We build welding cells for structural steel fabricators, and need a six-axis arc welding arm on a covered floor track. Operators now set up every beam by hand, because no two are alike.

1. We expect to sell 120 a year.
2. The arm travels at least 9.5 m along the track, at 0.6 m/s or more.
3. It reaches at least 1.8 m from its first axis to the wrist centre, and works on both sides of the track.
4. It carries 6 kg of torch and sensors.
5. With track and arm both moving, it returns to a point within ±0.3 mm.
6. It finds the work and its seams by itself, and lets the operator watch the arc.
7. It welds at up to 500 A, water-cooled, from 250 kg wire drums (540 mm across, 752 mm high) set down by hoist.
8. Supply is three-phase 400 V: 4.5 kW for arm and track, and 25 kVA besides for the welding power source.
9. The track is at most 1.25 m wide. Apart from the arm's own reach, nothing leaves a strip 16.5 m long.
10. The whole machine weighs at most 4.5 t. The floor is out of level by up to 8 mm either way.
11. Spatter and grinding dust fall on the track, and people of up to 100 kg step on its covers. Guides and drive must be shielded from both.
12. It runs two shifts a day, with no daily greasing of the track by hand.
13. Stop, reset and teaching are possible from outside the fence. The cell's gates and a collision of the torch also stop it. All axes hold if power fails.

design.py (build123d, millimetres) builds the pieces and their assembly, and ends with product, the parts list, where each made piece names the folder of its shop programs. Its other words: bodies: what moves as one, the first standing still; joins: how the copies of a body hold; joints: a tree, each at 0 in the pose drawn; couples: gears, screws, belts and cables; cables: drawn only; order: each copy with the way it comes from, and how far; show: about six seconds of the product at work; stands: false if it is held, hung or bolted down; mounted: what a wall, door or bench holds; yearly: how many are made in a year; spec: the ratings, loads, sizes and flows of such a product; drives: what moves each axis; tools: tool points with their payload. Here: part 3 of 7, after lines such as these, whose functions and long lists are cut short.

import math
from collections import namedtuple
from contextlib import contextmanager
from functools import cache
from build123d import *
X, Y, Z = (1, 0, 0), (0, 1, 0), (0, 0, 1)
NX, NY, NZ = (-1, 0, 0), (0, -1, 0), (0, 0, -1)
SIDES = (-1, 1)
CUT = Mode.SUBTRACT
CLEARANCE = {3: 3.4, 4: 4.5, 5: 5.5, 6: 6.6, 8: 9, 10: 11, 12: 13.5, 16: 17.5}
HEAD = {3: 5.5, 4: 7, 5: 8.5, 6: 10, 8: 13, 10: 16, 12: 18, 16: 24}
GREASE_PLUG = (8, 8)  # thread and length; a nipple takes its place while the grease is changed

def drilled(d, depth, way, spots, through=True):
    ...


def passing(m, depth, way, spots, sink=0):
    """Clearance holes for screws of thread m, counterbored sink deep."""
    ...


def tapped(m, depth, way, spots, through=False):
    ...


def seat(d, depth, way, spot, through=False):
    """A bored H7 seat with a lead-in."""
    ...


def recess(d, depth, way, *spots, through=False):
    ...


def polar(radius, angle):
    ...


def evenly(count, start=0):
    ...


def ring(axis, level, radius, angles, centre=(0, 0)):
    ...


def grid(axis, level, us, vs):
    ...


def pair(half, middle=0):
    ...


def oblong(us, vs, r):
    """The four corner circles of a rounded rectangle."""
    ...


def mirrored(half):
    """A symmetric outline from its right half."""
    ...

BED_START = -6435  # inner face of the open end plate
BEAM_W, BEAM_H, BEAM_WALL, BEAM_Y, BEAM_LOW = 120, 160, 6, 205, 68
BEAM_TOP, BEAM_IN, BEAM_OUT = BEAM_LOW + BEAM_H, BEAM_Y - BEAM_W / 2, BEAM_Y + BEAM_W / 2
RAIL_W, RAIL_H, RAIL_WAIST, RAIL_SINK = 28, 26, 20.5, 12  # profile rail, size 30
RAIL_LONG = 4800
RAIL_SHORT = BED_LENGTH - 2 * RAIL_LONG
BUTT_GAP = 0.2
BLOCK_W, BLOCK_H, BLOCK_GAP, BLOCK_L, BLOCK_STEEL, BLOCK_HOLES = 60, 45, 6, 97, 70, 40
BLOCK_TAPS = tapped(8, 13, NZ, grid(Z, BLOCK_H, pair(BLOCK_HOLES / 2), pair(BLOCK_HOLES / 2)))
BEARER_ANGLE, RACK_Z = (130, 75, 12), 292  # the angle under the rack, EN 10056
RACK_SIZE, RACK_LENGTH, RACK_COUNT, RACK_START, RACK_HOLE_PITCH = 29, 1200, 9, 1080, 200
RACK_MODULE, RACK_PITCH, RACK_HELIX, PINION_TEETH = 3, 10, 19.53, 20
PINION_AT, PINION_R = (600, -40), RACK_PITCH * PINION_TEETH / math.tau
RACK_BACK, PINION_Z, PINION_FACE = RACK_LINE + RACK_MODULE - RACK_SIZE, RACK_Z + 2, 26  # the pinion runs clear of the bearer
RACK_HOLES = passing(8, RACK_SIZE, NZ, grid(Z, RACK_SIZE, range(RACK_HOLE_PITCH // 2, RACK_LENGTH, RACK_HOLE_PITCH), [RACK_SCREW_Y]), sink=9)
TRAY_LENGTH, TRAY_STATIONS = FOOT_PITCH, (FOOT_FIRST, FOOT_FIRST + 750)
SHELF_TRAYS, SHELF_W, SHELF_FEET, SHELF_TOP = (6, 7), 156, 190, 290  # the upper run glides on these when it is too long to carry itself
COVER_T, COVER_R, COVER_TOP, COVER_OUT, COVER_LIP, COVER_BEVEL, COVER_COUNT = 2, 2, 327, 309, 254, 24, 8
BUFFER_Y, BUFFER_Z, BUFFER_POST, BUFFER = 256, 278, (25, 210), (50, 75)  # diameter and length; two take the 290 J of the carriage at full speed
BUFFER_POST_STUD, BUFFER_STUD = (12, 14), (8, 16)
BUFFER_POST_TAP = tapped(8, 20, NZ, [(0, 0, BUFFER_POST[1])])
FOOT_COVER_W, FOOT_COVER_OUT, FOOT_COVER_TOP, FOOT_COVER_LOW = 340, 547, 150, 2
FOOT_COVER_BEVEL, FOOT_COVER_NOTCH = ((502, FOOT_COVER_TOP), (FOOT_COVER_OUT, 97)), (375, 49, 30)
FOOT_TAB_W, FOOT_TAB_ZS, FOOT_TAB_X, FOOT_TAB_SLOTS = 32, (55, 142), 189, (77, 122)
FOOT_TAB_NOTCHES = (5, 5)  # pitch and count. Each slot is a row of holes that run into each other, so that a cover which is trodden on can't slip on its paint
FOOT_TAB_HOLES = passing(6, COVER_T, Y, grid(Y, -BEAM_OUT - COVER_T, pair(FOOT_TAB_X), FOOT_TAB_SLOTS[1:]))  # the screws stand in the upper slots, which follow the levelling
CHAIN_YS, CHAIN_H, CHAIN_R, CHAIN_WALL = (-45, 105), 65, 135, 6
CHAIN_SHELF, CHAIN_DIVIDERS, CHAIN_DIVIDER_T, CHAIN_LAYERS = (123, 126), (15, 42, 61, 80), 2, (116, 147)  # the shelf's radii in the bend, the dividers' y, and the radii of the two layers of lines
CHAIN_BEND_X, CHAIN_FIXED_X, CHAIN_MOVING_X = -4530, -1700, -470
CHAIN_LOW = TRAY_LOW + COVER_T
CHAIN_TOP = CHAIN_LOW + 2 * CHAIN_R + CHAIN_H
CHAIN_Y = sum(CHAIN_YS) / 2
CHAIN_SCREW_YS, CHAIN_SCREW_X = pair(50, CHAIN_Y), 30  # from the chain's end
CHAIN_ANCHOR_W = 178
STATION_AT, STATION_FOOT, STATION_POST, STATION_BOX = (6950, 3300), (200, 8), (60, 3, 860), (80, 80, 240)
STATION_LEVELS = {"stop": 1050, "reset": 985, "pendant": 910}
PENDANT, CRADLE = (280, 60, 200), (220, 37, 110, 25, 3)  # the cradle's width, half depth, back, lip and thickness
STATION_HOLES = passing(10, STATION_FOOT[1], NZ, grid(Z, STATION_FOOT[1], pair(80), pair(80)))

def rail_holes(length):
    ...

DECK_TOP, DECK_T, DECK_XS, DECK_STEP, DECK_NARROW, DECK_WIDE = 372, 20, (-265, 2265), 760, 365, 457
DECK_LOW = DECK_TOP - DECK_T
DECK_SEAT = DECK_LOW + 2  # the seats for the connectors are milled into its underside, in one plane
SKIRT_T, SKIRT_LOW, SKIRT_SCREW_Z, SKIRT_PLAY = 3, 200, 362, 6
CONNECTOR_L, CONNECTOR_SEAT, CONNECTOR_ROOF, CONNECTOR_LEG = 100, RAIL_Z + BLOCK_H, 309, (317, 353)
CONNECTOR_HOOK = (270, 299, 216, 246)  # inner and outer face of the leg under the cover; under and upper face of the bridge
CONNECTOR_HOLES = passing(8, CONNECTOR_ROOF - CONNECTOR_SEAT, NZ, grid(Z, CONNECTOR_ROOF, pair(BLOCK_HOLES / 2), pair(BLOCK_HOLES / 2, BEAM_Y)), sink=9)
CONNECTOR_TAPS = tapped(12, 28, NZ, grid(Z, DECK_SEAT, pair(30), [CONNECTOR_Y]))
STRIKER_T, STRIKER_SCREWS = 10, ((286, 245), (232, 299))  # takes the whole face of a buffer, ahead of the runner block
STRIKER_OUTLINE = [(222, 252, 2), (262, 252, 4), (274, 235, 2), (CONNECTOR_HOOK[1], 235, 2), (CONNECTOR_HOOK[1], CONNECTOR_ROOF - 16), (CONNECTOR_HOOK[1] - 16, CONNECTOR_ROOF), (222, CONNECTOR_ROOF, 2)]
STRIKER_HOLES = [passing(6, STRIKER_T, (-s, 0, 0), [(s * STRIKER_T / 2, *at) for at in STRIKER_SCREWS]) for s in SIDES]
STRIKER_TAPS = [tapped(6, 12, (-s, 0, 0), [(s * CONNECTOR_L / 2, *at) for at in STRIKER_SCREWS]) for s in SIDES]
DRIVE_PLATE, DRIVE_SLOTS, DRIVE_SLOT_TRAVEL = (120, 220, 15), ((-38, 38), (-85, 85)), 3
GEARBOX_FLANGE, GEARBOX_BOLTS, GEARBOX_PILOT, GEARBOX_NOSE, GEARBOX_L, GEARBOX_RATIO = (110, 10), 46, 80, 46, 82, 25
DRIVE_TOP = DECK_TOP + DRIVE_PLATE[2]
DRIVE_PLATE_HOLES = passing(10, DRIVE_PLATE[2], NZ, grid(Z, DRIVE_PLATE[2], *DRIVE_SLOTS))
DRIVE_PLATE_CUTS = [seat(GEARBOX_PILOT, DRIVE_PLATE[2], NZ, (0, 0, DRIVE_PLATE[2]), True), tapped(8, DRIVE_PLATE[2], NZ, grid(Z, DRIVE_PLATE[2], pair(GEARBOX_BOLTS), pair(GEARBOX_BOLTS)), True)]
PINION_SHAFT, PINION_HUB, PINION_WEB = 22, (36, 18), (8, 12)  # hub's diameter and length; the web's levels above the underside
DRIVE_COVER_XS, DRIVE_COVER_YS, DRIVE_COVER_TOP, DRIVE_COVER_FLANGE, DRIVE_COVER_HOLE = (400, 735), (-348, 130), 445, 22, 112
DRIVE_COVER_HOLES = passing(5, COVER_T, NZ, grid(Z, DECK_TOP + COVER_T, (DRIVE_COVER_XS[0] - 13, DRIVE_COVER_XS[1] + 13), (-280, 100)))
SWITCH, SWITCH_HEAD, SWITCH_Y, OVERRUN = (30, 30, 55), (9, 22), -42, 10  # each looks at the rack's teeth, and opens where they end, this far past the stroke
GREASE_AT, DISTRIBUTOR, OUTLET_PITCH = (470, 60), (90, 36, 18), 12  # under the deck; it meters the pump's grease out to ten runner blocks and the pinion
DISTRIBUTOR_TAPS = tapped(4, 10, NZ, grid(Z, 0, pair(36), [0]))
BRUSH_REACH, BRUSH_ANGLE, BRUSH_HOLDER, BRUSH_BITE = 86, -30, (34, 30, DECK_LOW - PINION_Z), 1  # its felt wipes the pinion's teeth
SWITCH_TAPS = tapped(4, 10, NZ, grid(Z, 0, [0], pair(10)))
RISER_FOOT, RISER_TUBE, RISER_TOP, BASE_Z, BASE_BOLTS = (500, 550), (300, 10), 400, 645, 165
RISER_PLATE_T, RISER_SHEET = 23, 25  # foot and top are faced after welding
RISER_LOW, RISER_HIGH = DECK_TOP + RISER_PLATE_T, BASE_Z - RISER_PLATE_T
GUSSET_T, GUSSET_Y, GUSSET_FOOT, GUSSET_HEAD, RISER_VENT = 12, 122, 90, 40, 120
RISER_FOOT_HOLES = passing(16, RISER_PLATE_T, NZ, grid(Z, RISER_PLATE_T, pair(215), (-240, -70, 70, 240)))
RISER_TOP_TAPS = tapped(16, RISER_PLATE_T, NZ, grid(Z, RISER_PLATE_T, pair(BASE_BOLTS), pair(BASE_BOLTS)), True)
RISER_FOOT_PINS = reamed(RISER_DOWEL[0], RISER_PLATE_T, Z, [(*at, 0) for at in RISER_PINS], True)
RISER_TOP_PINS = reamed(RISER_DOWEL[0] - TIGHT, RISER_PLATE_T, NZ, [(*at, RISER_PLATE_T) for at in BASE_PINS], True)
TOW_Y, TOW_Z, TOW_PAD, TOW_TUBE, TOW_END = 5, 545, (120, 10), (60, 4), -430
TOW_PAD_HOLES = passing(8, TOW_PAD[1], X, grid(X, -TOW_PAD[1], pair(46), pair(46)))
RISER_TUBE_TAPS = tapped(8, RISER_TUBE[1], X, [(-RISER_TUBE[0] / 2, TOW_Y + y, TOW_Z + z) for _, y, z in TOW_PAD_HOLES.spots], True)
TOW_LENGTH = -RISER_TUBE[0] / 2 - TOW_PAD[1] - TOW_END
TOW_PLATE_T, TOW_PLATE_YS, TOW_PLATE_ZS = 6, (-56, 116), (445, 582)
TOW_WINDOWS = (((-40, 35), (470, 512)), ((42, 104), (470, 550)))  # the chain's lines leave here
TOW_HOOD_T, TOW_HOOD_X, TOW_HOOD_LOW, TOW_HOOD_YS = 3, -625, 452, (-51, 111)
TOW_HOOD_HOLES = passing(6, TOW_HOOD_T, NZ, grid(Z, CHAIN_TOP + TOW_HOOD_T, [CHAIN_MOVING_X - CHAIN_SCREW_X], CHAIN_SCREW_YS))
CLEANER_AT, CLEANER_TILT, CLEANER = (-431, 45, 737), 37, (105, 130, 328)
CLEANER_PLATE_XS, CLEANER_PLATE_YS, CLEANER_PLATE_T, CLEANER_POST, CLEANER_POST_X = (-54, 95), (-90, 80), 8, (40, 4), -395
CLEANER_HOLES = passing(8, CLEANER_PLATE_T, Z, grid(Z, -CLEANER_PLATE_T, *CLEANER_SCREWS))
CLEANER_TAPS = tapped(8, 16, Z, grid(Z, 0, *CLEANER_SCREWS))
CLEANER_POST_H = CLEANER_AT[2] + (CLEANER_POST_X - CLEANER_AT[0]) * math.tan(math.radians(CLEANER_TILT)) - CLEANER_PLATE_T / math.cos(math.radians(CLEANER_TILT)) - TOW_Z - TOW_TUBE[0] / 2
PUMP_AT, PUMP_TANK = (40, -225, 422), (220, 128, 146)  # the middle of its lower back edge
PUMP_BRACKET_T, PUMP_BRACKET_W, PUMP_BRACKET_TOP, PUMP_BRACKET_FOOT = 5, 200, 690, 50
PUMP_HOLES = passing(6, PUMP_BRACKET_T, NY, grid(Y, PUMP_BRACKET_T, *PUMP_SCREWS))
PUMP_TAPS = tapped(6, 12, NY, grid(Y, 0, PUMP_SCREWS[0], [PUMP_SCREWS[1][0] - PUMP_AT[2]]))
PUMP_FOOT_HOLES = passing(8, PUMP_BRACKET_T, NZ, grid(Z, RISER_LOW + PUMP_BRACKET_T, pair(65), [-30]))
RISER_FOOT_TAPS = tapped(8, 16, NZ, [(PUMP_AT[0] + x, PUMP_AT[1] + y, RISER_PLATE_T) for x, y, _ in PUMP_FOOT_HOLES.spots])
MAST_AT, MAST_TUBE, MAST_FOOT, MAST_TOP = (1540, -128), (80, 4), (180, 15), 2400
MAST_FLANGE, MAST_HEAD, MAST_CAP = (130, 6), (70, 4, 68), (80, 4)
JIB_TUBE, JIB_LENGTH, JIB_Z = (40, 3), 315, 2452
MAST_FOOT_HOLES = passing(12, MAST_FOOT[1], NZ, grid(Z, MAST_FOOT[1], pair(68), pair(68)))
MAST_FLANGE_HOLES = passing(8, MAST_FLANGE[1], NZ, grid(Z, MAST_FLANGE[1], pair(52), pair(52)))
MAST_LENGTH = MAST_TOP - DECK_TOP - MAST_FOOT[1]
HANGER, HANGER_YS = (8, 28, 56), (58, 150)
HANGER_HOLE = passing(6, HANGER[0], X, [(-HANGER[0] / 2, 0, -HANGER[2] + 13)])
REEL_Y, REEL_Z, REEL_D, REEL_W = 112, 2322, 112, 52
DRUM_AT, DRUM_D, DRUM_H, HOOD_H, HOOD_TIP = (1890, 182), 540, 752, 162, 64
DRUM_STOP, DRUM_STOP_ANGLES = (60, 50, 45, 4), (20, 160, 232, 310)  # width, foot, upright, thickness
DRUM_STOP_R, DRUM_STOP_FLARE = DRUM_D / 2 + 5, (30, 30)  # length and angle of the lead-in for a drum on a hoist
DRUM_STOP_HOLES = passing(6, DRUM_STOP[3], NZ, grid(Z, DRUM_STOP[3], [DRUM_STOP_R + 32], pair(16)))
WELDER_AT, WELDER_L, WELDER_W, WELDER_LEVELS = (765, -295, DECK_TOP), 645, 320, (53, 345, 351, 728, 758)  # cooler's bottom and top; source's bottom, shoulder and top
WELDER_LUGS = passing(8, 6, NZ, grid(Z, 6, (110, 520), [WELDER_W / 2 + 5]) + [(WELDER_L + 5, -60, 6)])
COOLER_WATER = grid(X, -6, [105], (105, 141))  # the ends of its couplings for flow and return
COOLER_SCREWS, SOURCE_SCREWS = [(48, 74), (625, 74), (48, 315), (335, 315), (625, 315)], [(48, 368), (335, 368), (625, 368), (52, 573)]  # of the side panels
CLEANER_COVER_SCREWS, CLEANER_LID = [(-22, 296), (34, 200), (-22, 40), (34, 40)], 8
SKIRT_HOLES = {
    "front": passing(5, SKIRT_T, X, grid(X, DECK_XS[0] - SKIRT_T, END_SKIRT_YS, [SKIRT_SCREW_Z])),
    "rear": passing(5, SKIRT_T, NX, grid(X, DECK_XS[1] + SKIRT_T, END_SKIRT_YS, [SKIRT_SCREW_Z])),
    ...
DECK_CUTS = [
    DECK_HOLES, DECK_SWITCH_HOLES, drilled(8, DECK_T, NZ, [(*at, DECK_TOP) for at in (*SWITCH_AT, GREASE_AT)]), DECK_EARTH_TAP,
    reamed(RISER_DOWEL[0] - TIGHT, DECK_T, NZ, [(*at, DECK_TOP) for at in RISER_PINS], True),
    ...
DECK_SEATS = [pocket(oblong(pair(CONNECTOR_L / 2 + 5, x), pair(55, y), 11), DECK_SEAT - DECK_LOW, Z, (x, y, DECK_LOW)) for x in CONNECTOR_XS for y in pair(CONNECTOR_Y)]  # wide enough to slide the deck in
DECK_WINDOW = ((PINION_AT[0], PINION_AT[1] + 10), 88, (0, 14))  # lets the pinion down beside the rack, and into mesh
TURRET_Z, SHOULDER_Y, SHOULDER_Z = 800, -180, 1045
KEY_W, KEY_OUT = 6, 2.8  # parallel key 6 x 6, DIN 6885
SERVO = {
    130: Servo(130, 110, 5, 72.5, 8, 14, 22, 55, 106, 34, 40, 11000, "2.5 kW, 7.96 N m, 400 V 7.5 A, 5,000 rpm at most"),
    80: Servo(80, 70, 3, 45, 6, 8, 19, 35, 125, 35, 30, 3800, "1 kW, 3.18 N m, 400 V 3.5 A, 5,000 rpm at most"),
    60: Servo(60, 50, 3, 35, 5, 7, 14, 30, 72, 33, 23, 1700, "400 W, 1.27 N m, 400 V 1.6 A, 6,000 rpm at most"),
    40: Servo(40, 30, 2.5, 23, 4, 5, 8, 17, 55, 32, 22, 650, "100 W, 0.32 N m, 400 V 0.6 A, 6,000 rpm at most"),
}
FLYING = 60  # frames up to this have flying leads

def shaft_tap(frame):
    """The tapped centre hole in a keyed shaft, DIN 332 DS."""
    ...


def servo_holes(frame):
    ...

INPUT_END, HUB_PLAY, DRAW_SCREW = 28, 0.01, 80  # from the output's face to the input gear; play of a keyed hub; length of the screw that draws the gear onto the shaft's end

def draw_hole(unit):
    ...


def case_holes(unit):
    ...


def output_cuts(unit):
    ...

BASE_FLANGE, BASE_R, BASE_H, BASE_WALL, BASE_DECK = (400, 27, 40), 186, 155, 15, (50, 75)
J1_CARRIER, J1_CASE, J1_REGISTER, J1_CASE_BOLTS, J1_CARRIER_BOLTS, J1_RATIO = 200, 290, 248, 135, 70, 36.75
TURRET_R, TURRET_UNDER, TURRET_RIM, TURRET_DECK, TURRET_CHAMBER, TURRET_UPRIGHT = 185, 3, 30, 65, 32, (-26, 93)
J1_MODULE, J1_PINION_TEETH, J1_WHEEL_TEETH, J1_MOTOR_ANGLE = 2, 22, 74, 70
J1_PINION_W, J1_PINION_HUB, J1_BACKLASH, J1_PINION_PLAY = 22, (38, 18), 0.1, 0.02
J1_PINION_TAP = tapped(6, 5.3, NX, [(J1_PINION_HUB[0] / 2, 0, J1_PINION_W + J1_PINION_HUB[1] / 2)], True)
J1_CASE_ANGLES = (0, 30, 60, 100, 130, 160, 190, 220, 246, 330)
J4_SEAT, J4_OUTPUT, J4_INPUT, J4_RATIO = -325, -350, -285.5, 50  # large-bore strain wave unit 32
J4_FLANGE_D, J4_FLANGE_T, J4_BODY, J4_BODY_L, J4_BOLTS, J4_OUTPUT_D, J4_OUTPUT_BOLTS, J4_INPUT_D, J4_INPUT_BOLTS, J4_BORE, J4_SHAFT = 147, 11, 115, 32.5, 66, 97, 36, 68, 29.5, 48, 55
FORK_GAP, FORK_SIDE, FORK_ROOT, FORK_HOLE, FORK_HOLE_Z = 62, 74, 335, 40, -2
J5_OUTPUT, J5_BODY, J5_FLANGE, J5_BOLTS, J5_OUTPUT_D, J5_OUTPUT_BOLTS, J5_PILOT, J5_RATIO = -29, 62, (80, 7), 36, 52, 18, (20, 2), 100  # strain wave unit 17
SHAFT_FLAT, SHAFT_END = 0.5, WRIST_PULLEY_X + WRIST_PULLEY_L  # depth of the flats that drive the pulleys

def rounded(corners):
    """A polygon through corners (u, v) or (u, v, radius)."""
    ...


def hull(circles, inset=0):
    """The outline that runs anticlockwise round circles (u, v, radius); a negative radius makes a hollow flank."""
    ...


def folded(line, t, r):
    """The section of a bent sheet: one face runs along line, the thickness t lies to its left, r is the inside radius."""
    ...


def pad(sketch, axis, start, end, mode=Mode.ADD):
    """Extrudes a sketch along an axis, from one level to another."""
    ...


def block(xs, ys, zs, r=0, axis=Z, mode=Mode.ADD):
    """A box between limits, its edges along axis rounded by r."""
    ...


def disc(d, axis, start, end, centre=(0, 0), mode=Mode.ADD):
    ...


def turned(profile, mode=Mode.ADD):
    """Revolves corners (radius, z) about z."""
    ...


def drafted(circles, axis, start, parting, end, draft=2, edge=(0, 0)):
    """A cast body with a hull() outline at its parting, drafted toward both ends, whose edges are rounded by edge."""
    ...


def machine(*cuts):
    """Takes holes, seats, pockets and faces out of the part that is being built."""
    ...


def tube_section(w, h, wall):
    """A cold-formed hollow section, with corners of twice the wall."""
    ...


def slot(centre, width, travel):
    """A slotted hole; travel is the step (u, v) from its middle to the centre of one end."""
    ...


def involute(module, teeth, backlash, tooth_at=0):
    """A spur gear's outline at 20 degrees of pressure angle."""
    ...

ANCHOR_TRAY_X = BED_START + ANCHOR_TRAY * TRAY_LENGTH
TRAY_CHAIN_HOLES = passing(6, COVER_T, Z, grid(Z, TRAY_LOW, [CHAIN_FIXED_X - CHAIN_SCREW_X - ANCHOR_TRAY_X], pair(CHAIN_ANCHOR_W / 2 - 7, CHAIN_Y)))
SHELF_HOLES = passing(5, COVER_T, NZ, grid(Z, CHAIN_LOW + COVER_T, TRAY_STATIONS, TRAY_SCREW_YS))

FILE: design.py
def make_glide_shelf():
    """A hat section as high as the chain's lower run. It shares its tray's screws."""
    half = [(SHELF_W / 2, SHELF_TOP), (SHELF_W / 2, CHAIN_LOW + COVER_T), (SHELF_FEET / 2, CHAIN_LOW + COVER_T)]
    with BuildPart() as shelf:
        pad(folded([(CHAIN_Y + y, z) for y, z in mirrored(half[::-1])], COVER_T, COVER_R), X, BUTT_GAP, TRAY_LENGTH - BUTT_GAP)
        machine(SHELF_HOLES)
    return shelf.part


def make_foot_cover():
    half, bend = FOOT_COVER_W / 2, COVER_T + COVER_R
    (brow, top), (out, chin) = FOOT_COVER_BEVEL
    notch_y, notch_z, notch_r = FOOT_COVER_NOTCH
    back = -BEAM_OUT - bend
    cheek = [(back, top - bend), (-brow - 2, top - bend), (-out, chin - 1), (-out, FOOT_COVER_LOW), (-notch_y, FOOT_COVER_LOW), (-notch_y, notch_z, notch_r), (back, notch_z)]
    with BuildPart() as cover:
        pad(folded([(half, top - 2 * bend), (half, top), (-half, top), (-half, top - 2 * bend)], COVER_T, COVER_R), Y, -brow + 6, back - 4)
        pad(folded([(-brow + 7, top), (-brow, top), (-out, chin), (-out, FOOT_COVER_LOW)], COVER_T, COVER_R), X, *pair(half - bend))
        for side in SIDES:
            pad(rounded(cheek), X, *sorted((side * half, side * (half - COVER_T))))
            tab = [(side * (half - COVER_T), back - 5), (side * (half - COVER_T), -BEAM_OUT), (side * (half + FOOT_TAB_W), -BEAM_OUT)]
            pad(folded(tab[::-side], COVER_T, COVER_R), Z, *FOOT_TAB_ZS)
        pitch, count = FOOT_TAB_NOTCHES
        with BuildSketch(Plane.XZ.offset(BEAM_OUT)):
            with Locations(*[(x, z) for x in pair(FOOT_TAB_X) for z in FOOT_TAB_SLOTS]):
                with GridLocations(1, pitch, 1, count):
                    Circle(CLEARANCE[FOOT_TAB_HOLES.d] / 2)
        extrude(amount=COVER_T, mode=CUT)
    return cover.part


BUFFER_POST_PROFILE = [(0, -BUFFER_POST_STUD[1]), (5, -BUFFER_POST_STUD[1]), (6, 1 - BUFFER_POST_STUD[1]), (6, -3), (4.7, -3), (4.7, 0), (BUFFER_POST[0] / 2, 0), (BUFFER_POST[0] / 2, BUFFER_POST[1]), (0, BUFFER_POST[1])]


def make_buffer_post():
    with BuildPart() as post:
        turned(BUFFER_POST_PROFILE)
        machine(BUFFER_POST_TAP)
    return post.part


def make_buffer():
    with BuildPart() as buffer:
        disc(BUFFER[0], Z, 0, BUFFER[1])
        fillet(buffer.edges().group_by(Axis.Z)[-1], 4)
        disc(BUFFER_STUD[0], Z, -BUFFER_STUD[1], 0)
    return buffer.part


def rail_section(play):
    w, n = RAIL_W / 2 + play, RAIL_WAIST / 2 + play
    return rounded(mirrored([(w, -play), (w, 11.7), (n, 15), (n, 17.7), (w, 20.8), (w, RAIL_H - 1.3 + play), (w - 1.3, RAIL_H + play)]))


def rail(length):
    with BuildPart() as bar:
        pad(rail_section(0), X, BUTT_GAP / 2, length - BUTT_GAP / 2)
        machine(rail_holes(length))
    return bar.part


def make_long_rail():
    return rail(RAIL_LONG)


def make_short_rail():
    return rail(RAIL_SHORT)


def make_runner_block():
    with BuildPart() as runner:
        block(pair(BLOCK_STEEL / 2), pair(BLOCK_W / 2), (BLOCK_GAP, BLOCK_H))
        block(pair(BLOCK_L / 2), pair(BLOCK_W / 2 - 1), (BLOCK_GAP, BLOCK_H - 2))  # end caps with wipers
        pad(rail_section(0.05), X, *pair(BLOCK_L), CUT)
        machine(BLOCK_TAPS)
    return runner.part

def make_rack():
    """Its pitch line runs along x, its teeth point to +y, and a gap lies at each multiple of the pitch halfway up."""
    lean = RACK_SIZE * math.tan(math.radians(RACK_HELIX))
    width = lambda y: RACK_PITCH / 4 + y * math.tan(math.radians(20)) / math.cos(math.radians(RACK_HELIX))
    gap = rounded(mirrored([(width(-1.25 * RACK_MODULE), -1.25 * RACK_MODULE), (width(RACK_MODULE + 1), RACK_MODULE + 1)]))
    gap = Solid.extrude(gap, (lean, 0, RACK_SIZE))
    with BuildPart() as rack:
        block((BUTT_GAP / 2, RACK_LENGTH - BUTT_GAP / 2), (RACK_MODULE - RACK_SIZE, RACK_MODULE), (0, RACK_SIZE))
        add([Pos(x - lean / 2, 0, 0) * gap for x in range(0, RACK_LENGTH + 1, RACK_PITCH)], mode=CUT)
        machine(RACK_HOLES)
    return rack.part


CHAIN_TAPS = tapped(6, CHAIN_WALL + 6, NZ, grid(Z, CHAIN_TOP, [CHAIN_MOVING_X - CHAIN_SCREW_X], CHAIN_SCREW_YS), through=True)
ANCHOR_TAPS = tapped(6, 12, Z, [(x + ANCHOR_TRAY_X, y, CHAIN_LOW) for x, y, _ in TRAY_CHAIN_HOLES.spots])


def make_chain_anchor():
    """The chain's fixed end bracket, which takes the last link between its cheeks."""
    xs, top = (CHAIN_FIXED_X - 2 * CHAIN_SCREW_X, CHAIN_FIXED_X), CHAIN_LOW + CHAIN_H
    with BuildPart() as anchor:
        block(xs, pair(CHAIN_ANCHOR_W / 2, CHAIN_Y), (CHAIN_LOW, top + 2), 2, X)
        block(xs, (CHAIN_YS[0] - 0.2, CHAIN_YS[1] + 0.2), (CHAIN_LOW, top + 0.2), mode=CUT)
        machine(ANCHOR_TAPS)
    return anchor.part


def make_cable_chain():  # the links of a closed chain, drawn as one run that goes with the carriage
    def run(inside, out):
        centre = CHAIN_LOW + CHAIN_H / 2 + CHAIN_R
        return rounded([
            (CHAIN_FIXED_X, centre - out), (CHAIN_FIXED_X, centre - inside), (CHAIN_BEND_X - inside, centre - inside, inside), (CHAIN_BEND_X - inside, centre + inside, inside),
            (CHAIN_MOVING_X, centre + inside), (CHAIN_MOVING_X, centre + out), (CHAIN_BEND_X - out, centre + out, out), (CHAIN_BEND_X - out, centre - out, out)])

    with BuildPart() as chain:
        room = run(*pair(CHAIN_H / 2 - CHAIN_WALL, CHAIN_R))
        pad(run(*pair(CHAIN_H / 2, CHAIN_R)), Y, *CHAIN_YS)
        pad(room, Y, CHAIN_YS[0] + CHAIN_WALL, CHAIN_YS[1] - CHAIN_WALL, CUT)
        pad(run(*CHAIN_SHELF), Y, *CHAIN_YS)
        for y in CHAIN_DIVIDERS:
            pad(room, Y, *pair(CHAIN_DIVIDER_T / 2, y))
        for x, y, z in CHAIN_TAPS.spots:  # the moving end bracket's threaded bosses
            disc(16, Z, z - CHAIN_TAPS.depth, z, (x, y))
        machine(CHAIN_TAPS)
    return chain.part


def make_stop_station():
    (side, wall, high), (w, deep, box) = STATION_POST, STATION_BOX
    with BuildPart() as station:
        block(pair(STATION_FOOT[0] / 2), pair(STATION_FOOT[0] / 2), (0, STATION_FOOT[1]), 10)
        pad(tube_section(side, side, wall), Z, STATION_FOOT[1], high)
        block(pair(w / 2), pair(deep / 2), (high, high + box), 6, Y)
        disc(30, Y, deep / 2, deep / 2 + 12, (0, STATION_LEVELS["reset"]))
        block(pair(25), (deep / 2, deep / 2 + 24), pair(21, STATION_LEVELS["pendant"]), 5, Y)
        disc(25, Y, -side / 2, wall - side / 2, (0, 30), CUT)  # its leads go in here
        wide, half, back, lip, t = CRADLE
        top = high + box
        pad(folded([(-half, top + back), (-half, top), (half, top), (half, top + lip)], t, t), X, *pair(wide / 2))
        machine(STATION_HOLES)
    return station.part


def make_teach_pendant():
    wide, deep, high = PENDANT
    with BuildPart() as pendant:
        block(pair(wide / 2), pair(deep / 2), (0, high), 15, Y)
        block(pair(108), (deep / 2 - 2, deep / 2), (40, 176), 3, Y, CUT)  # screen
        disc(24, Y, deep / 2, deep / 2 + 18, (126, 150))  # stop button
        block((-130, -100), (-deep / 2 - 8, -deep / 2), (130, 180), 4, Y)  # enabling switch
    return pendant.part


def make_station_button():
    return lathed([(0, 0), (15, 0), (15, 11), (10, 11), (10, 20), (20, 20), (20, 39, 10), (0, 39)])


# ---------------------------------------------------------------- carriage


def connector_outline(stock=0):
    (hook_in, hook_out, low, bridge), (leg_in, leg_out), inner = CONNECTOR_HOOK, CONNECTOR_LEG, BEAM_Y - BLOCK_W / 2 - 2
    return rounded([
        (inner, CONNECTOR_SEAT - stock), (hook_in - 30, CONNECTOR_SEAT - stock), (hook_in - 30, CONNECTOR_SEAT + 2), (hook_in, CONNECTOR_SEAT + 2, 6), (hook_in, low, 8), (leg_out, low, 20), (leg_out, DECK_SEAT + stock), (leg_in, DECK_SEAT + stock),
        (leg_in, bridge, 8), (hook_out, bridge, 8), (hook_out, CONNECTOR_ROOF - 16), (hook_out - 16, CONNECTOR_ROOF), (inner, CONNECTOR_ROOF)])


def make_connector():
    with BuildPart() as connector:
        pad(connector_outline(), X, *pair(CONNECTOR_L / 2))
        machine(CONNECTOR_HOLES, CONNECTOR_TAPS, *STRIKER_TAPS)
    return connector.part


def make_striker():
    with BuildPart() as striker:
        pad(rounded(STRIKER_OUTLINE), X, *pair(STRIKER_T / 2))
        machine(STRIKER_HOLES[0])
    return striker.part


def make_deck():
    half = [(DECK_XS[0], DECK_NARROW), (DECK_STEP, DECK_NARROW), (DECK_STEP, DECK_WIDE), (DECK_XS[1], DECK_WIDE)]
    with BuildPart() as deck:
        with BuildSketch(Plane.XY.offset(DECK_LOW)):
            Polygon(*[(x, -y) for x, y in half], *half[::-1], align=None)
            add(slot(*DECK_WINDOW), mode=CUT)
        extrude(amount=DECK_T)
        machine(*DECK_CUTS, *DECK_SEATS)
    return deck.part


def end_skirt(half, holes):
    """A plate with an opening that clears the covers."""
    wide, high = COVER_OUT + SKIRT_PLAY, COVER_TOP + SKIRT_PLAY
    x = holes.spots[0][0]
    with BuildPart() as skirt:
        outline = mirrored([(wide - COVER_BEVEL, high), (wide, high - COVER_BEVEL), (wide, SKIRT_LOW), (half + SKIRT_T, SKIRT_LOW, 2), (half + SKIRT_T, DECK_TOP, 2)])
        pad(rounded(outline), X, *sorted((x, x + holes.way[0] * SKIRT_T)))
        machine(holes)
    return skirt.part


def make_front_skirt():
    return end_skirt(DECK_NARROW, SKIRT_HOLES["front"])


def make_rear_skirt():
    return end_skirt(DECK_WIDE, SKIRT_HOLES["rear"])


def side_skirt(xs, y, holes):
    with BuildPart() as skirt:
        block(xs, (y, y + SKIRT_T), (SKIRT_LOW, DECK_TOP), 2, Y)
        machine(holes)
    return skirt.part


def make_narrow_skirt():
    return side_skirt((DECK_XS[0] + BUTT_GAP, DECK_STEP - SKIRT_T - BUTT_GAP), DECK_NARROW, SKIRT_HOLES["narrow", 1])


def make_wide_skirt():
    return side_skirt((DECK_STEP + BUTT_GAP, DECK_XS[1] - BUTT_GAP), DECK_WIDE, SKIRT_HOLES["wide", 1])


def make_step_skirt():
    with BuildPart() as skirt:
        block((DECK_STEP - SKIRT_T, DECK_STEP), (DECK_NARROW + BUTT_GAP, DECK_WIDE + SKIRT_T), (SKIRT_LOW, DECK_TOP), 2, X)
        machine(SKIRT_HOLES["step", 1])
    return skirt.part


def make_drive_plate():
    with BuildPart() as plate:
        with BuildSketch():
            RectangleRounded(*DRIVE_PLATE[:2], 8)
            with Locations(*[spot[:2] for spot in DRIVE_PLATE_HOLES.spots]):
                SlotCenterToCenter(2 * DRIVE_SLOT_TRAVEL, CLEARANCE[10] + 1, rotation=90, mode=CUT)
        extrude(amount=DRIVE_PLATE[2])
        machine(*DRIVE_PLATE_CUTS)
    return plate.part


def make_drive_cover():
    (left, right), out = DRIVE_COVER_XS, DRIVE_COVER_FLANGE
    line = [(right + out, DECK_TOP + COVER_T), (right, DECK_TOP + COVER_T), (right, DRIVE_COVER_TOP), (left, DRIVE_COVER_TOP), (left, DECK_TOP + COVER_T), (left - out, DECK_TOP + COVER_T)]
    with BuildPart() as cover:
        pad(folded(line, COVER_T, COVER_R), Y, *DRIVE_COVER_YS)
        block(pair(DRIVE_COVER_HOLE / 2, PINION_AT[0]), pair(DRIVE_COVER_HOLE / 2, PINION_AT[1]), pair(5, DRIVE_COVER_TOP), 5, mode=CUT)
        machine(DRIVE_COVER_HOLES)
    return cover.part


def make_drive_cover_end():
    with BuildPart() as end:
        block(DRIVE_COVER_XS, (DRIVE_COVER_YS[0] - COVER_T, DRIVE_COVER_YS[0]), (DECK_TOP + 1, DRIVE_COVER_TOP), COVER_T + COVER_R, Y)
    return end.part


def make_riser_foot():
    with BuildPart() as plate:
        with BuildSketch():
            RectangleRounded(*RISER_FOOT, 10)
        extrude(amount=RISER_PLATE_T)
        machine(RISER_FOOT_HOLES, RISER_FOOT_TAPS, RISER_FOOT_PINS)
    return plate.part


def make_riser_column():
    with BuildPart() as column:
        pad(tube_section(RISER_TUBE[0], *RISER_TUBE), Z, RISER_LOW, RISER_HIGH)
        machine(RISER_TUBE_TAPS)
    return column.part


def make_riser_gusset():
    with BuildPart() as gusset:
        with BuildSketch(Plane.XZ):
            Polygon((0, 0), (GUSSET_FOOT, 0), (GUSSET_HEAD, RISER_HIGH - RISER_LOW), (0, RISER_HIGH - RISER_LOW), align=None)
        extrude(amount=GUSSET_T / 2, both=True)
    return gusset.part


def make_riser_top():
    with BuildPart() as plate:
        with BuildSketch():
            RectangleRounded(RISER_TOP, RISER_TOP, 30)
            Circle(RISER_VENT / 2, mode=CUT)
        extrude(amount=RISER_PLATE_T)
        machine(RISER_TOP_TAPS, RISER_TOP_PINS)
    return plate.part


def make_tow_pad():
    with BuildPart() as plate:
        with BuildSketch(Plane.YZ):
            RectangleRounded(TOW_PAD[0], TOW_PAD[0], 5)
            Circle(TOW_TUBE[0] / 4, mode=CUT)
        extrude(amount=-TOW_PAD[1])
        machine(TOW_PAD_HOLES)
    return plate.part


def make_tow_tube():
    with BuildPart() as tube:
        pad(tube_section(TOW_TUBE[0], *TOW_TUBE), X, 0, TOW_LENGTH)
    return tube.part


def make_tow_plate():
    with BuildPart() as plate:
        block((TOW_END - TOW_PLATE_T, TOW_END), TOW_PLATE_YS, TOW_PLATE_ZS, 4, X)
        for window in TOW_WINDOWS:
            block((TOW_END - TOW_PLATE_T, TOW_END), *window, 5, X, CUT)
    return plate.part


def make_tow_hood():
    (near, far), top = TOW_HOOD_YS, CHAIN_TOP + TOW_HOOD_T
    with BuildPart() as hood:
        pad(folded([(far, TOW_HOOD_LOW), (far, top), (near, top), (near, TOW_HOOD_LOW)], TOW_HOOD_T, TOW_HOOD_T), X, TOW_HOOD_X, TOW_END - TOW_PLATE_T)
        machine(TOW_HOOD_HOLES)
    return hood.part


def make_cleaner_post():
    with BuildPart() as post:
        pad(tube_section(CLEANER_POST[0], *CLEANER_POST), Z, 0, CLEANER_POST_H + CLEANER_POST[0])
        split(bisect_by=Plane.XY.offset(CLEANER_POST_H).rotated((0, -CLEANER_TILT, 0)), keep=Keep.BOTTOM)
    return post.part


def make_cleaner_plate():
    with BuildPart() as plate:
        block(CLEANER_PLATE_XS, CLEANER_PLATE_YS, (-CLEANER_PLATE_T, 0), 5)
        machine(CLEANER_HOLES)
    return plate.part


def make_pump_bracket():
    with BuildPart() as bracket:
        line = [(-PUMP_BRACKET_FOOT, RISER_LOW), (PUMP_BRACKET_T, RISER_LOW), (PUMP_BRACKET_T, PUMP_BRACKET_TOP)]
        pad(folded(line, PUMP_BRACKET_T, PUMP_BRACKET_T), X, *pair(PUMP_BRACKET_W / 2))
        machine(PUMP_HOLES, PUMP_FOOT_HOLES)
    return bracket.part


def square_plate(size, t, *cuts):
    with BuildPart() as plate:
        with BuildSketch():
            RectangleRounded(size, size, 8)
        extrude(amount=t)
        machine(*cuts)
    return plate.part


def make_mast_foot():
    return square_plate(*MAST_FOOT, MAST_FOOT_HOLES, recess(30, MAST_FOOT[1], Z, (0, 0, 0), through=True))


def make_mast_flange():
    return square_plate(*MAST_FLANGE, MAST_FLANGE_HOLES, recess(30, MAST_FLANGE[1], Z, (0, 0, 0), through=True))


def make_mast_cap():
    return square_plate(*MAST_CAP)


def square_tube(size, wall, length):
    with BuildPart() as tube:
        extrude(tube_section(size, size, wall), amount=length, dir=Z)
    return tube.part


def make_mast():
    return square_tube(*MAST_TUBE, MAST_LENGTH)


def make_mast_head():
    return square_tube(*MAST_HEAD)


def make_jib():
    return square_tube(*JIB_TUBE, JIB_LENGTH)


def make_hanger():
    t, w, high = HANGER
    with BuildPart() as hanger:
        pad(rounded([(-w / 2, 0), (-w / 2, -high, 10), (w / 2, -high, 10), (w / 2, 0)]), X, *pair(t / 2))
        machine(HANGER_HOLE)
    return hanger.part


def make_drum_stop():
    w, foot, high, t = DRUM_STOP
    up, out = polar(*DRUM_STOP_FLARE)
    with BuildPart() as stop:
        pad(folded([(DRUM_STOP_R + out, high + up), (DRUM_STOP_R, high), (DRUM_STOP_R, 0), (DRUM_STOP_R + foot, 0)], t, t + 1), Y, *pair(w / 2))
        machine(DRUM_STOP_HOLES)
    return stop.part


# Bought equipment of the carriage


def make_overtravel_switch():
    with BuildPart() as switch:
        block(pair(SWITCH[0] / 2), pair(SWITCH[1] / 2), (-SWITCH[2], 0), 3)
        block(pair(SWITCH_HEAD[1] / 2), (-SWITCH[1] / 2 - SWITCH_HEAD[0], 0), (-SWITCH[2], SWITCH_HEAD[1] - SWITCH[2]), 3, Y)  # reaches under the rack guard
        machine(SWITCH_TAPS)
    return switch.part


def make_grease_distributor():
    with BuildPart() as distributor:
        block(pair(DISTRIBUTOR[0] / 2), pair(DISTRIBUTOR[1] / 2), (-DISTRIBUTOR[2], 0), 2)
        machine(DISTRIBUTOR_TAPS)
    return distributor.part


def make_brush_holder():
    with BuildPart() as holder:
        block(pair(BRUSH_HOLDER[0] / 2), pair(BRUSH_HOLDER[1] / 2), (-BRUSH_HOLDER[2], 0), 2)
        machine(SWITCH_TAPS)
    return holder.part


def make_brush_felt():
    tip = BRUSH_REACH - PINION_R * (1 + 2 / PINION_TEETH) + BRUSH_BITE
    with BuildPart() as felt:
        block((BRUSH_HOLDER[0] / 2, tip), pair(BRUSH_HOLDER[1] / 2 - 4), (1 - BRUSH_HOLDER[2], PINION_FACE - 1 - BRUSH_HOLDER[2]))
    return felt.part


PINION_SCREW = passing(8, PINION_WEB[1], Z, [(0, 0, 0)], sink=PINION_WEB[0])


def make_pinion():
    module, twist = 2 * PINION_R / PINION_TEETH, math.degrees(math.tan(math.radians(RACK_HELIX)) / PINION_R)  # degrees to a millimetre of its face
    meshing = -90 + math.degrees((BED_START + RACK_START - PINION_AT[0]) / PINION_R) + twist * (PINION_Z - RACK_Z - RACK_SIZE / 2)
    with BuildPart() as pinion:
        add(Solid.extrude_linear_with_rotation(involute(module, PINION_TEETH, 0.2, meshing), (0, 0, 0), (0, 0, PINION_FACE), twist * PINION_FACE))
        disc(PINION_HUB[0], Z, PINION_FACE, PINION_FACE + PINION_HUB[1])
        pad(keyed(PINION_SHAFT), Z, PINION_WEB[1], PINION_FACE + PINION_HUB[1], CUT)
        machine(PINION_SCREW)
    return pinion.part


GEARBOX_HOLES = passing(8, GEARBOX_FLANGE[1], NZ, grid(Z, GEARBOX_FLANGE[1], pair(GEARBOX_BOLTS), pair(GEARBOX_BOLTS)))
GEARBOX_TAPS = tapped(6, 12, NZ, ring(Z, GEARBOX_L, SERVO[80].bolts, evenly(4, 45)))
GEARBOX_END = PINION_Z + PINION_WEB[1] - DRIVE_TOP
GEARBOX_SHAFT_TAP = tapped(8, 18, Z, [(0, 0, GEARBOX_END)])
GEARBOX_SUN = GEARBOX_L - SERVO[80].shaft_l - 8  # where input and carrier meet
GEARBOX_HUB_TAP = tapped(5, 5.2, NX, [(17.5, 0, GEARBOX_L - 12)], True)  # its set screw bears on the motor's key, and is reached through a hole in the case
GEARBOX_PORT_AT = (-SERVO[80].frame / 2, 0, GEARBOX_HUB_TAP.spots[0][2])
GEARBOX_PORT = [tapped(*GREASE_PLUG, X, [GEARBOX_PORT_AT]), drilled(6.5, SERVO[80].frame / 2, X, [GEARBOX_PORT_AT])]


def make_gearbox_case():
    with BuildPart() as case:
        block(pair(GEARBOX_FLANGE[0] / 2), pair(GEARBOX_FLANGE[0] / 2), (0, GEARBOX_FLANGE[1]), 8)
        disc(GEARBOX_PILOT - 0.03, Z, -GEARBOX_NOSE, 0)
        disc(GEARBOX_PILOT, Z, 0, GEARBOX_L)
        block(pair(SERVO[80].frame / 2), pair(SERVO[80].frame / 2), (GEARBOX_L - 22, GEARBOX_L), 4)
        turned([(0, -GEARBOX_NOSE), (17.55, -GEARBOX_NOSE), (17.55, 0), (30.5, 0), (30.5, GEARBOX_SUN), (17.55, GEARBOX_SUN), (17.55, GEARBOX_L), (0, GEARBOX_L)], CUT)
        machine(GEARBOX_HOLES, GEARBOX_TAPS, seat(SERVO[80].pilot, 4, NZ, (0, 0, GEARBOX_L)), *GEARBOX_PORT)
    return case.part


def make_gearbox_output():
    with BuildPart() as shaft:
        pad(keyed(PINION_SHAFT, -0.02), Z, GEARBOX_END, -GEARBOX_NOSE - 3)
        disc(35, Z, -GEARBOX_NOSE - 3, 0.1)
        disc(60, Z, 0.1, GEARBOX_SUN - 0.1)  # planet carrier
        machine(GEARBOX_SHAFT_TAP)
    return shaft.part


def make_gearbox_input():
    with BuildPart() as hub:
        disc(35, Z, GEARBOX_SUN + 0.1, GEARBOX_L - 5)
        pad(keyed(SERVO[80].shaft, HUB_PLAY), Z, GEARBOX_SUN + 7, GEARBOX_L, CUT)
        machine(GEARBOX_HUB_TAP)
    return hub.part


def make_pump_tank():
    w, deep, high = PUMP_TANK
    with BuildPart() as tank:
        add(drafted(oblong(pair(w / 2), (-deep, -4), 14), Z, 0, high, high, edge=(6, 0)))
    return tank.part


def make_pump_head():
    w, deep, high = PUMP_TANK
    with BuildPart() as head:
        block(pair(w / 2 + 8), (-deep - 6, 0), (high, high + 18), 12)
        block((-w / 2 + 4, 25), (-deep + 6, 0), (high + 18, high + 128), 10)
        chamfer(head.edges().group_by(Axis.Z)[-1], 7)
        disc(46, Z, high + 18, high + 40, (72, -60))  # filler cap
        disc(36, X, -w / 2 - 22, -w / 2 + 6, (-50, high + 88))  # pressure gauge
        disc(20, X, -w / 2 - 34, -w / 2 + 6, (-28, high + 40))  # outlet
        machine(PUMP_TAPS)
    return head.part


def screw_heads(d, y, spots):
    """Pan heads on both sides of a bought unit's case."""
    for side in SIDES:
        for spot in spots:
            disc(d, Y, *sorted((side * y, side * (y + d / 4))), spot)
            disc(d / 2.5, Y, *sorted((side * y, side * (y + d / 4))), spot, CUT)


def make_cleaner_body():
    deep, w, high = CLEANER
    with BuildPart() as body:
        block(pair(deep / 2), pair(w / 2), (0, high), 4)
        block((-deep / 2 - 1, -deep / 2 + 12), pair(w / 2 - 8), (12, high - 10), mode=CUT)
        disc(16, Y, -w / 2 - 4, -w / 2, (22, high - 32))  # air regulator
        for side in SIDES:  # the lid's seam
            block(pair(deep / 2), pair(0.5, side * w / 2), pair(0.5, high - CLEANER_LID), mode=CUT)
        screw_heads(10, w / 2, CLEANER_COVER_SCREWS)
        machine(CLEANER_TAPS)
    return body.part


def make_cleaner_motor():
    deep, w, _ = CLEANER
    with BuildPart() as motor:
        block((-deep / 2 - 22, -deep / 2 + 12), pair(w / 2 - 12), (14, 150), 6)
    return motor.part


def make_cleaner_clamp():
    deep, w, high = CLEANER
    with BuildPart() as clamp:
        block((-deep / 2 - 55, -deep / 2 + 12), pair(w / 2 - 9), (151, 210), 10)
        block((-deep / 2 - 50, -deep / 2 + 12), (-30, w / 2 - 9), (210, 300), 6)
        disc(30, Z, 230, high, (-deep / 2 - 28, 0), CUT)  # takes the nozzle, over the reamer
        block((-deep / 2 - 75, 10), (w / 2 + 1, w / 2 + 115), (75, 225), 5)  # wire cutter
        block((-deep / 2 - 30, -deep / 2 - 1), (w / 2 - 20, w / 2 + 5), (160, 205))
        block((-deep / 2 - 62, -deep / 2 + 10), (w / 2 + 115, w / 2 + 160), (110, 215), 5)  # its air cylinder
        block((-deep / 2 - 60, -20), (w / 2 + 25, w / 2 + 70), (225, 243), 3)
        for spots, z in (([(-deep / 2 - 4, -16), (-deep / 2 - 4, 36), (-deep / 2 - 38, 36)], 300), ([(-deep / 2 - 62, w / 2 + 13), (-deep / 2 - 62, w / 2 + 100)], 225)):  # socket screws
            for spot in spots:
                disc(12, Z, z, z + 7, spot)
                disc(6, Z, z + 3, z + 7, spot, CUT)
    return clamp.part


def make_cleaner_tray():
    deep = CLEANER[0]
    mouth = oblong((-172, -deep / 2 - 3), (-65, 125), 12)
    with BuildPart() as tray:
        add(drafted(mouth, Z, -62, 4, 4, 8))
        add(drafted([(u, v, r - 2) for u, v, r in mouth], Z, -60, 4, 4, 8), mode=CUT)
        block((-deep / 2 - 4, -deep / 2), pair(50), (0.5, 4))
    return tray.part


def welder_side(inset=0):
    """The power source's side, with its sloping control panel."""
    low, shoulder, top = WELDER_LEVELS[2:]
    return rounded([(inset, low), (WELDER_L - inset, low), (WELDER_L - inset, shoulder), (70 + inset, shoulder), (inset, shoulder - 140)])


def make_cooler_case():
    low, high = WELDER_LEVELS[:2]
    with BuildPart() as case:
        block((35, WELDER_L), pair(WELDER_W / 2), (low, high), 6, X)
        block((45, WELDER_L - 15), pair(WELDER_W / 2 - 12), (0, low))
        for x, y, _ in WELDER_LUGS.spots:
            block(pair(22, x), pair(20, y), (0, WELDER_LUGS.depth), 5)
        for side in SIDES:  # louvres
            with Locations(*[(x, side * WELDER_W / 2, z) for x in (335, 455) for low_slot in (112, 217) for z in range(low_slot, low_slot + 64, 21)]):
                Box(92, 12, 11, mode=CUT)
        screw_heads(12, WELDER_W / 2, COOLER_SCREWS)
        machine(WELDER_LUGS)
    return case.part


def make_cooler_front():
    low, high = WELDER_LEVELS[:2]
    with BuildPart() as front:
        block((0, 35), pair(WELDER_W / 2), (low, high), 10, X)
        chamfer(front.edges().group_by(Axis.X)[0], 8)
        for y, zs in [(s * 105, zs) for s in SIDES for zs in ((low + 25, low + 115), (low + 140, high - 30))] + [(0, (low + 20, low + 115))]:
            if y:  # a raised frame round each side opening
                block((-3, 0), pair(43, y), (zs[0] - 7, zs[1] + 7), 14, X)
            block((-4, 16), pair(36 if y else 48, y), zs, 8, X, CUT)
        pad(rounded([(0, low + 125), (0, high - 20), (-38, high - 30), (-12, low + 130)]), Y, *pair(42))  # filler neck
        disc(34, Z, high - 32, high - 10, (-18, 0))
        for x, y, z in COOLER_WATER:
            disc(18, X, x, 16, (y, z))
    return front.part


def make_source_case():
    with BuildPart() as case:
        pad(welder_side(), Y, *pair(WELDER_W / 2))
        pad(rounded([(-1, 0), (38, 0), (38, WELDER_LEVELS[3] - 140), (108, WELDER_LEVELS[3]), (-1, WELDER_LEVELS[3])]), Y, *pair(WELDER_W), CUT)
        block((45, WELDER_L - 15), pair(WELDER_W / 2 - 12), WELDER_LEVELS[1:3])
        screw_heads(12, WELDER_W / 2, SOURCE_SCREWS)
    return case.part


def make_source_front():
    low, shoulder, top = WELDER_LEVELS[2:]
    with BuildPart() as front:
        pad(rounded([(0, low), (38, low), (38, shoulder - 140), (108, shoulder), (WELDER_L + 12, shoulder), (WELDER_L - 12, top), (78, top), (0, shoulder - 130)]), Y, *pair(WELDER_W / 2))
        for side in SIDES:
            pad(rounded([(side * 161, top - 19), (side * 161, top + 1), (side * 128, top + 1)]), X, 0, WELDER_L + 12, CUT)
            for zs in ((low + 28, low + 112), (low + 130, low + 212)):
                block((-1, 12), pair(36, side * 110), zs, 8, X, CUT)
                disc(46, X, -4, 12, (side * 110, sum(zs) / 2))  # welding and control sockets
                disc(18, X, -4, 10, (side * 110, sum(zs) / 2), CUT)
        block((-1, 14), pair(62), (low + 10, low + 222), 6, X, CUT)
        brow = low + 226
        pad(rounded(mirrored([(66, brow), (140, brow + 12), (140, brow + 20)])), X, -5, 0)  # over the grille
        for y in pair(95):  # the hood's ribs
            block((130, WELDER_L - 40), pair(7, y), (top - 2, top + 3), 2, X)
        for x in (190, 450):  # lifting eyes
            disc(24, Z, top, top + 5, (x, 0))
            with Locations(Plane.YZ.offset(x) * Pos(0, top + 19)):
                Torus(17, 5)
    return front.part

def make_source_grille():
    low = WELDER_LEVELS[2]
    with BuildPart() as grille:
        block((10, 14), pair(60), (low + 12, low + 220), 5, X)
        with Locations((3, 0, low + 116)):
            with GridLocations(1, 22, 1, 6):
                Box(14, 9, 200)
        for z in range(44, 200, 36):  # cross ribs
            block((4, 10), pair(59), pair(2, low + z))
    return grille.part


WELDER_PANEL = Pos(0, 0, WELDER_LEVELS[3] - 130) * Rot(0, math.degrees(math.atan2(78, WELDER_LEVELS[4] - WELDER_LEVELS[3] + 130)), 0)


def make_source_panel():
    with BuildPart() as panel:
        block((-6, 0), pair(140), (4, 160), 14, X)
        block((-7, -3), pair(126), (22, 148), 8, X, CUT)
        disc(28, X, -18, -3, (-88, 108))
        for y, z in ((100, 42), (0, 50), (-62, 128)):  # lamps and key
            disc(10, X, -6, -3, (y, z))
    return panel.part


def make_wire_drum():
    with BuildPart() as drum:
        turned([(0, 0), (DRUM_D / 2, 0), (DRUM_D / 2, DRUM_H), (DRUM_D / 2 - 5, DRUM_H), (DRUM_D / 2 - 5, DRUM_H - 120), (170, DRUM_H - 120), (170, 8), (0, 8)])
    return drum.part


def make_drum_hood():
    r = DRUM_D / 2
    with BuildPart() as hood:
        turned([(r, -40), (r + 3, -40), (r + 3, 3), (HOOD_TIP / 2, HOOD_H), (8, HOOD_H), (8, HOOD_H - 4), (HOOD_TIP / 2 - 2, HOOD_H - 4), (r - 6, 0), (r, 0)])
    return hood.part


REEL_LUG_Z = JIB_Z - JIB_TUBE[0] / 2 + HANGER_HOLE.spots[0][2] - REEL_Z
REEL_TAPS = tapped(6, 10, X, grid(X, HANGER[0] / 2, [y - REEL_Y for y in HANGER_YS], [REEL_LUG_Z]), through=True)


def make_balancer():
    with BuildPart() as reel:
        disc(REEL_D, X, *pair(REEL_W / 2))
        fillet(reel.edges().filter_by(GeomType.CIRCLE), 9)
        disc(30, X, -REEL_W / 2 - 10, REEL_W / 2 + 4)
        pad(hull([(-20, 10, 14), (20, 10, 14), *[(y, z, 11) for _, y, z in REEL_TAPS.spots[::-1]]]), X, HANGER[0] / 2, HANGER[0] / 2 + REEL_TAPS.depth)
        disc(20, Z, -52, 0, (0, -44))  # cord guide
        disc(3, Z, -118, -52, (0, -44))
        with Locations((0, -44, -78)):
            Sphere(8)
        pad(hull([(-44, -150, 15), (-44, -122, 9)]), X, *pair(2.5))  # snap hook
        pad(hull([(-44, -150, 10), (-44, -122, 4)]), X, *pair(2.5), CUT)
        machine(REEL_TAPS)
    return reel.part


# ---------------------------------------------------------------- drives


def keyed(d, play=0):
    """A shaft's section with its parallel key toward x, or with a flat there if it is small."""
    with BuildSketch() as section:
        Circle((d + play) / 2)
        if d > 14:
            Rectangle(d / 2 + KEY_OUT + play, KEY_W + play, align=(Align.MIN, Align.CENTER))
        else:
            with Locations((d / 2 - SHAFT_FLAT + play / 2, 0)):
                Rectangle(d, d, align=(Align.MIN, Align.CENTER), mode=CUT)
    return section.face()


def servo_section(s):
    """A square whose corners are cut away for the screws."""
    half, corner = s.frame / 2, (s.bolts - HEAD[s.m] / 2 - 0.5) * math.sqrt(2) - s.frame / 2
    return rounded(mirrored([(corner, -half, 2), (half, -corner, 2), (half, corner, 2), (corner, half, 2)]))


def servo_plug(frame, which):
    """Where the power (0) or encoder (1) lead meets a motor. The small ones have flying leads, which leave toward the rear and end in plugs."""
    s = SERVO[frame]
    z = (-0.6 * s.stator, -s.stator - s.brake / 2)[which]
    return (0, s.frame / 2 + s.frame / 6, z) if frame > FLYING else ((which - 0.5) * frame / 5, frame / 2 + 3, z - 5)


def servo_outlet(frame, which):
    x, y, z = servo_plug(frame, which)
    if frame > FLYING:
        disc((0.3, 0.22)[which] * frame, Y, frame / 2, y, (x, z))
    else:
        block(pair(frame / 14, x), (frame / 2 - 2, y + 3), (z, z + 10))


@cache
def make_servo_stator(frame):
    s = SERVO[frame]
    with BuildPart() as stator:
        block(pair(s.frame / 2), pair(s.frame / 2), (-s.flange_t, 0), s.frame / 14)
        pad(servo_section(s), Z, -s.stator, -s.flange_t)
        disc(s.pilot - 0.02, Z, 0, s.pilot_l)
        servo_outlet(frame, 0)
        disc(s.shaft + 4.05, Z, -s.stator, s.pilot_l, mode=CUT)  # the bearings are part of the end shields
        disc(0.5 * s.frame + 1, Z, -s.stator + 8, -s.flange_t - 4, mode=CUT)
        machine(servo_holes(frame))
    return stator.part


@cache
def make_servo_rotor(frame):
    s = SERVO[frame]
    with BuildPart() as rotor:
        pad(keyed(s.shaft), Z, s.pilot_l, s.shaft_l)
        disc(s.shaft + 4, Z, -s.stator - s.brake - 6, s.pilot_l)
        disc(0.5 * s.frame, Z, -s.stator + 8.1, -s.flange_t - 4.1)  # magnets
        disc(0.6 * s.frame, Z, -s.stator - 9, -s.stator - 4)  # brake disc
        if frame > FLYING:
            machine(shaft_tap(frame))
    return rotor.part


@cache
def make_servo_brake(frame):
    s = SERVO[frame]
    with BuildPart() as brake:
        pad(servo_section(s), Z, -s.stator - s.brake, -s.stator)
        chamfer(brake.edges().group_by(Axis.Z)[-1], 0.6)
        servo_outlet(frame, 1)
        disc(s.shaft + 5, Z, -s.stator - s.brake, -s.stator, mode=CUT)
        disc(0.6 * s.frame + 2, Z, -s.stator - 9.2, -s.stator - 3.8, mode=CUT)
    return brake.part


@cache
def make_servo_encoder(frame):
    s = SERVO[frame]
    top = -s.stator - s.brake
    with BuildPart() as encoder:
        disc(0.68 * s.frame, Z, top - s.encoder, top)
        fillet(encoder.edges().group_by(Axis.Z)[0], s.frame / 25)
        disc(s.shaft + 5, Z, top - 7, top, mode=CUT)
    return encoder.part


def cycloid_case(unit):
    with BuildPart() as case:
        disc(unit.body_d - 0.03, X, unit.face + 5, unit.rear)
        disc(unit.flange_d, X, *unit.flange)
        disc(unit.output_d + 0.05, X, unit.face, unit.rear, mode=CUT)
        machine(case_holes(unit))
    return case.part


def cycloid_output(unit):  # the carrier, with its cranks, discs and angular contact bearings inside
    with BuildPart() as carrier:
        disc(unit.output_d - 0.03, X, unit.face, unit.rear)
        disc(unit.input_d + 0.1, X, unit.face + INPUT_END - 0.1, unit.rear, mode=CUT)
        machine(*output_cuts(unit))
    return carrier.part


def cycloid_input(unit):
    servo = SERVO[unit.frame]
    with BuildPart() as gear:
        disc(unit.input_d, X, unit.face + INPUT_END, unit.motor - servo.pilot_l - 1)
        chamfer(gear.edges(), 1)
        pad(keyed(servo.shaft, HUB_PLAY), X, unit.motor - servo.shaft_l, unit.motor, CUT)
        machine(draw_hole(unit))
    return gear.part


J1_CARRIER_TAPS = tapped(12, 24, Z, ring(Z, 0, J1_CARRIER_BOLTS, evenly(8, 22.5)))
J1_TOP = TURRET_Z + TURRET_UNDER - BASE_Z - BASE_DECK[1]  # of the case, above the carrier's seat
J1_CASE_TAPS = tapped(10, 22, NZ, ring(Z, J1_TOP, J1_CASE_BOLTS, J1_CASE_ANGLES))


def make_j1_reducer_carrier():
    with BuildPart() as carrier:
        turned([(28, 0), (J1_CARRIER / 2 - 0.02, 0), (J1_CARRIER / 2 - 0.02, J1_TOP), (38.05, J1_TOP), (38.05, 46.1), (45.1, 46.1), (45.1, 29.9), (28, 29.9)])
        machine(J1_CARRIER_TAPS)
    return carrier.part


def make_j1_reducer_case():
    bore, register = J1_CARRIER / 2 + 0.02, J1_REGISTER / 2 - 0.02
    with BuildPart() as case:
        turned([(bore, 12), (register, 12), (register, J1_TOP - 35), (J1_CASE / 2, J1_TOP - 35), (J1_CASE / 2, J1_TOP), (register, J1_TOP), (register, J1_TOP + 6), (bore, J1_TOP + 6)])
        machine(J1_CASE_TAPS)
    return case.part


def make_j1_centre_gear():
    with BuildPart() as gear:
        pad(involute(J1_MODULE, J1_WHEEL_TEETH, J1_BACKLASH, J1_MOTOR_ANGLE), Z, J1_TOP + 9, J1_TOP + 27)
        disc(76, Z, 30, J1_TOP + 9)
        disc(90, Z, 30, 46)  # the inner ring of its bearing
        disc(56, Z, 30, J1_TOP + 27, mode=CUT)
    return gear.part


def make_j1_pinion():
    with BuildPart() as pinion:
        extrude(involute(J1_MODULE, J1_PINION_TEETH, J1_BACKLASH), amount=J1_PINION_W, dir=Z)
        disc(J1_PINION_HUB[0], Z, J1_PINION_W, J1_PINION_W + J1_PINION_HUB[1])
        extrude(keyed(SERVO[130].shaft, J1_PINION_PLAY), amount=J1_PINION_W + J1_PINION_HUB[1], dir=Z, mode=CUT)
        machine(J1_PINION_TAP)
    return pinion.part


J4_CAM = (80, 9)
J4_HOLES = passing(5, J4_FLANGE_T, Y, ring(Y, J4_SEAT - J4_FLANGE_T, J4_BOLTS, evenly(12)))
J4_OUTPUT_TAPS = tapped(5, 11, Y, ring(Y, J4_OUTPUT, J4_OUTPUT_BOLTS, evenly(12)))
J4_INPUT_TAPS = tapped(4, 8, NY, ring(Y, J4_INPUT, J4_INPUT_BOLTS, evenly(6)))


def make_j4_reducer_housing():
    with BuildPart() as housing:
        disc(J4_BODY - 0.02, Y, J4_OUTPUT + 3, J4_SEAT + J4_BODY_L)
        disc(J4_FLANGE_D, Y, J4_SEAT - J4_FLANGE_T, J4_SEAT)
        disc(J4_OUTPUT_D + 0.05, Y, J4_OUTPUT, J4_SEAT - 4.9, mode=CUT)
        disc(J4_INPUT_D + 0.1, Y, J4_OUTPUT, J4_INPUT, mode=CUT)
        disc(J4_CAM[0] + 0.1, Y, J4_SEAT - 5, J4_SEAT + J4_CAM[1] + 0.1, mode=CUT)
        machine(J4_HOLES)
    return housing.part


def make_j4_reducer_output():
    with BuildPart() as output:
        disc(J4_OUTPUT_D - 0.02, Y, J4_OUTPUT, J4_SEAT - 5)
        disc(J4_SHAFT + 0.1, Y, J4_OUTPUT, J4_SEAT, mode=CUT)
        machine(J4_OUTPUT_TAPS)
    return output.part


def make_j4_wave_generator():
    with BuildPart() as shaft:
        disc(J4_SHAFT, Y, J4_OUTPUT + 1, J4_SEAT - 4.8)
        disc(J4_INPUT_D, Y, J4_SEAT - 4.8, J4_INPUT)
        disc(J4_CAM[0], Y, J4_SEAT - 4.8, J4_SEAT + J4_CAM[1])  # the cam, with its flexible bearing
        disc(J4_BORE, Y, J4_OUTPUT, J4_INPUT, mode=CUT)
        machine(J4_INPUT_TAPS)
    return shaft.part


J5_HOLES = passing(3, J5_FLANGE[1], X, ring(X, -FORK_SIDE - J5_FLANGE[1], J5_BOLTS, evenly(8, 22.5)), sink=3.2)
J5_OUTPUT_TAPS = tapped(4, 8, NX, ring(X, J5_OUTPUT, J5_OUTPUT_BOLTS, evenly(6)))
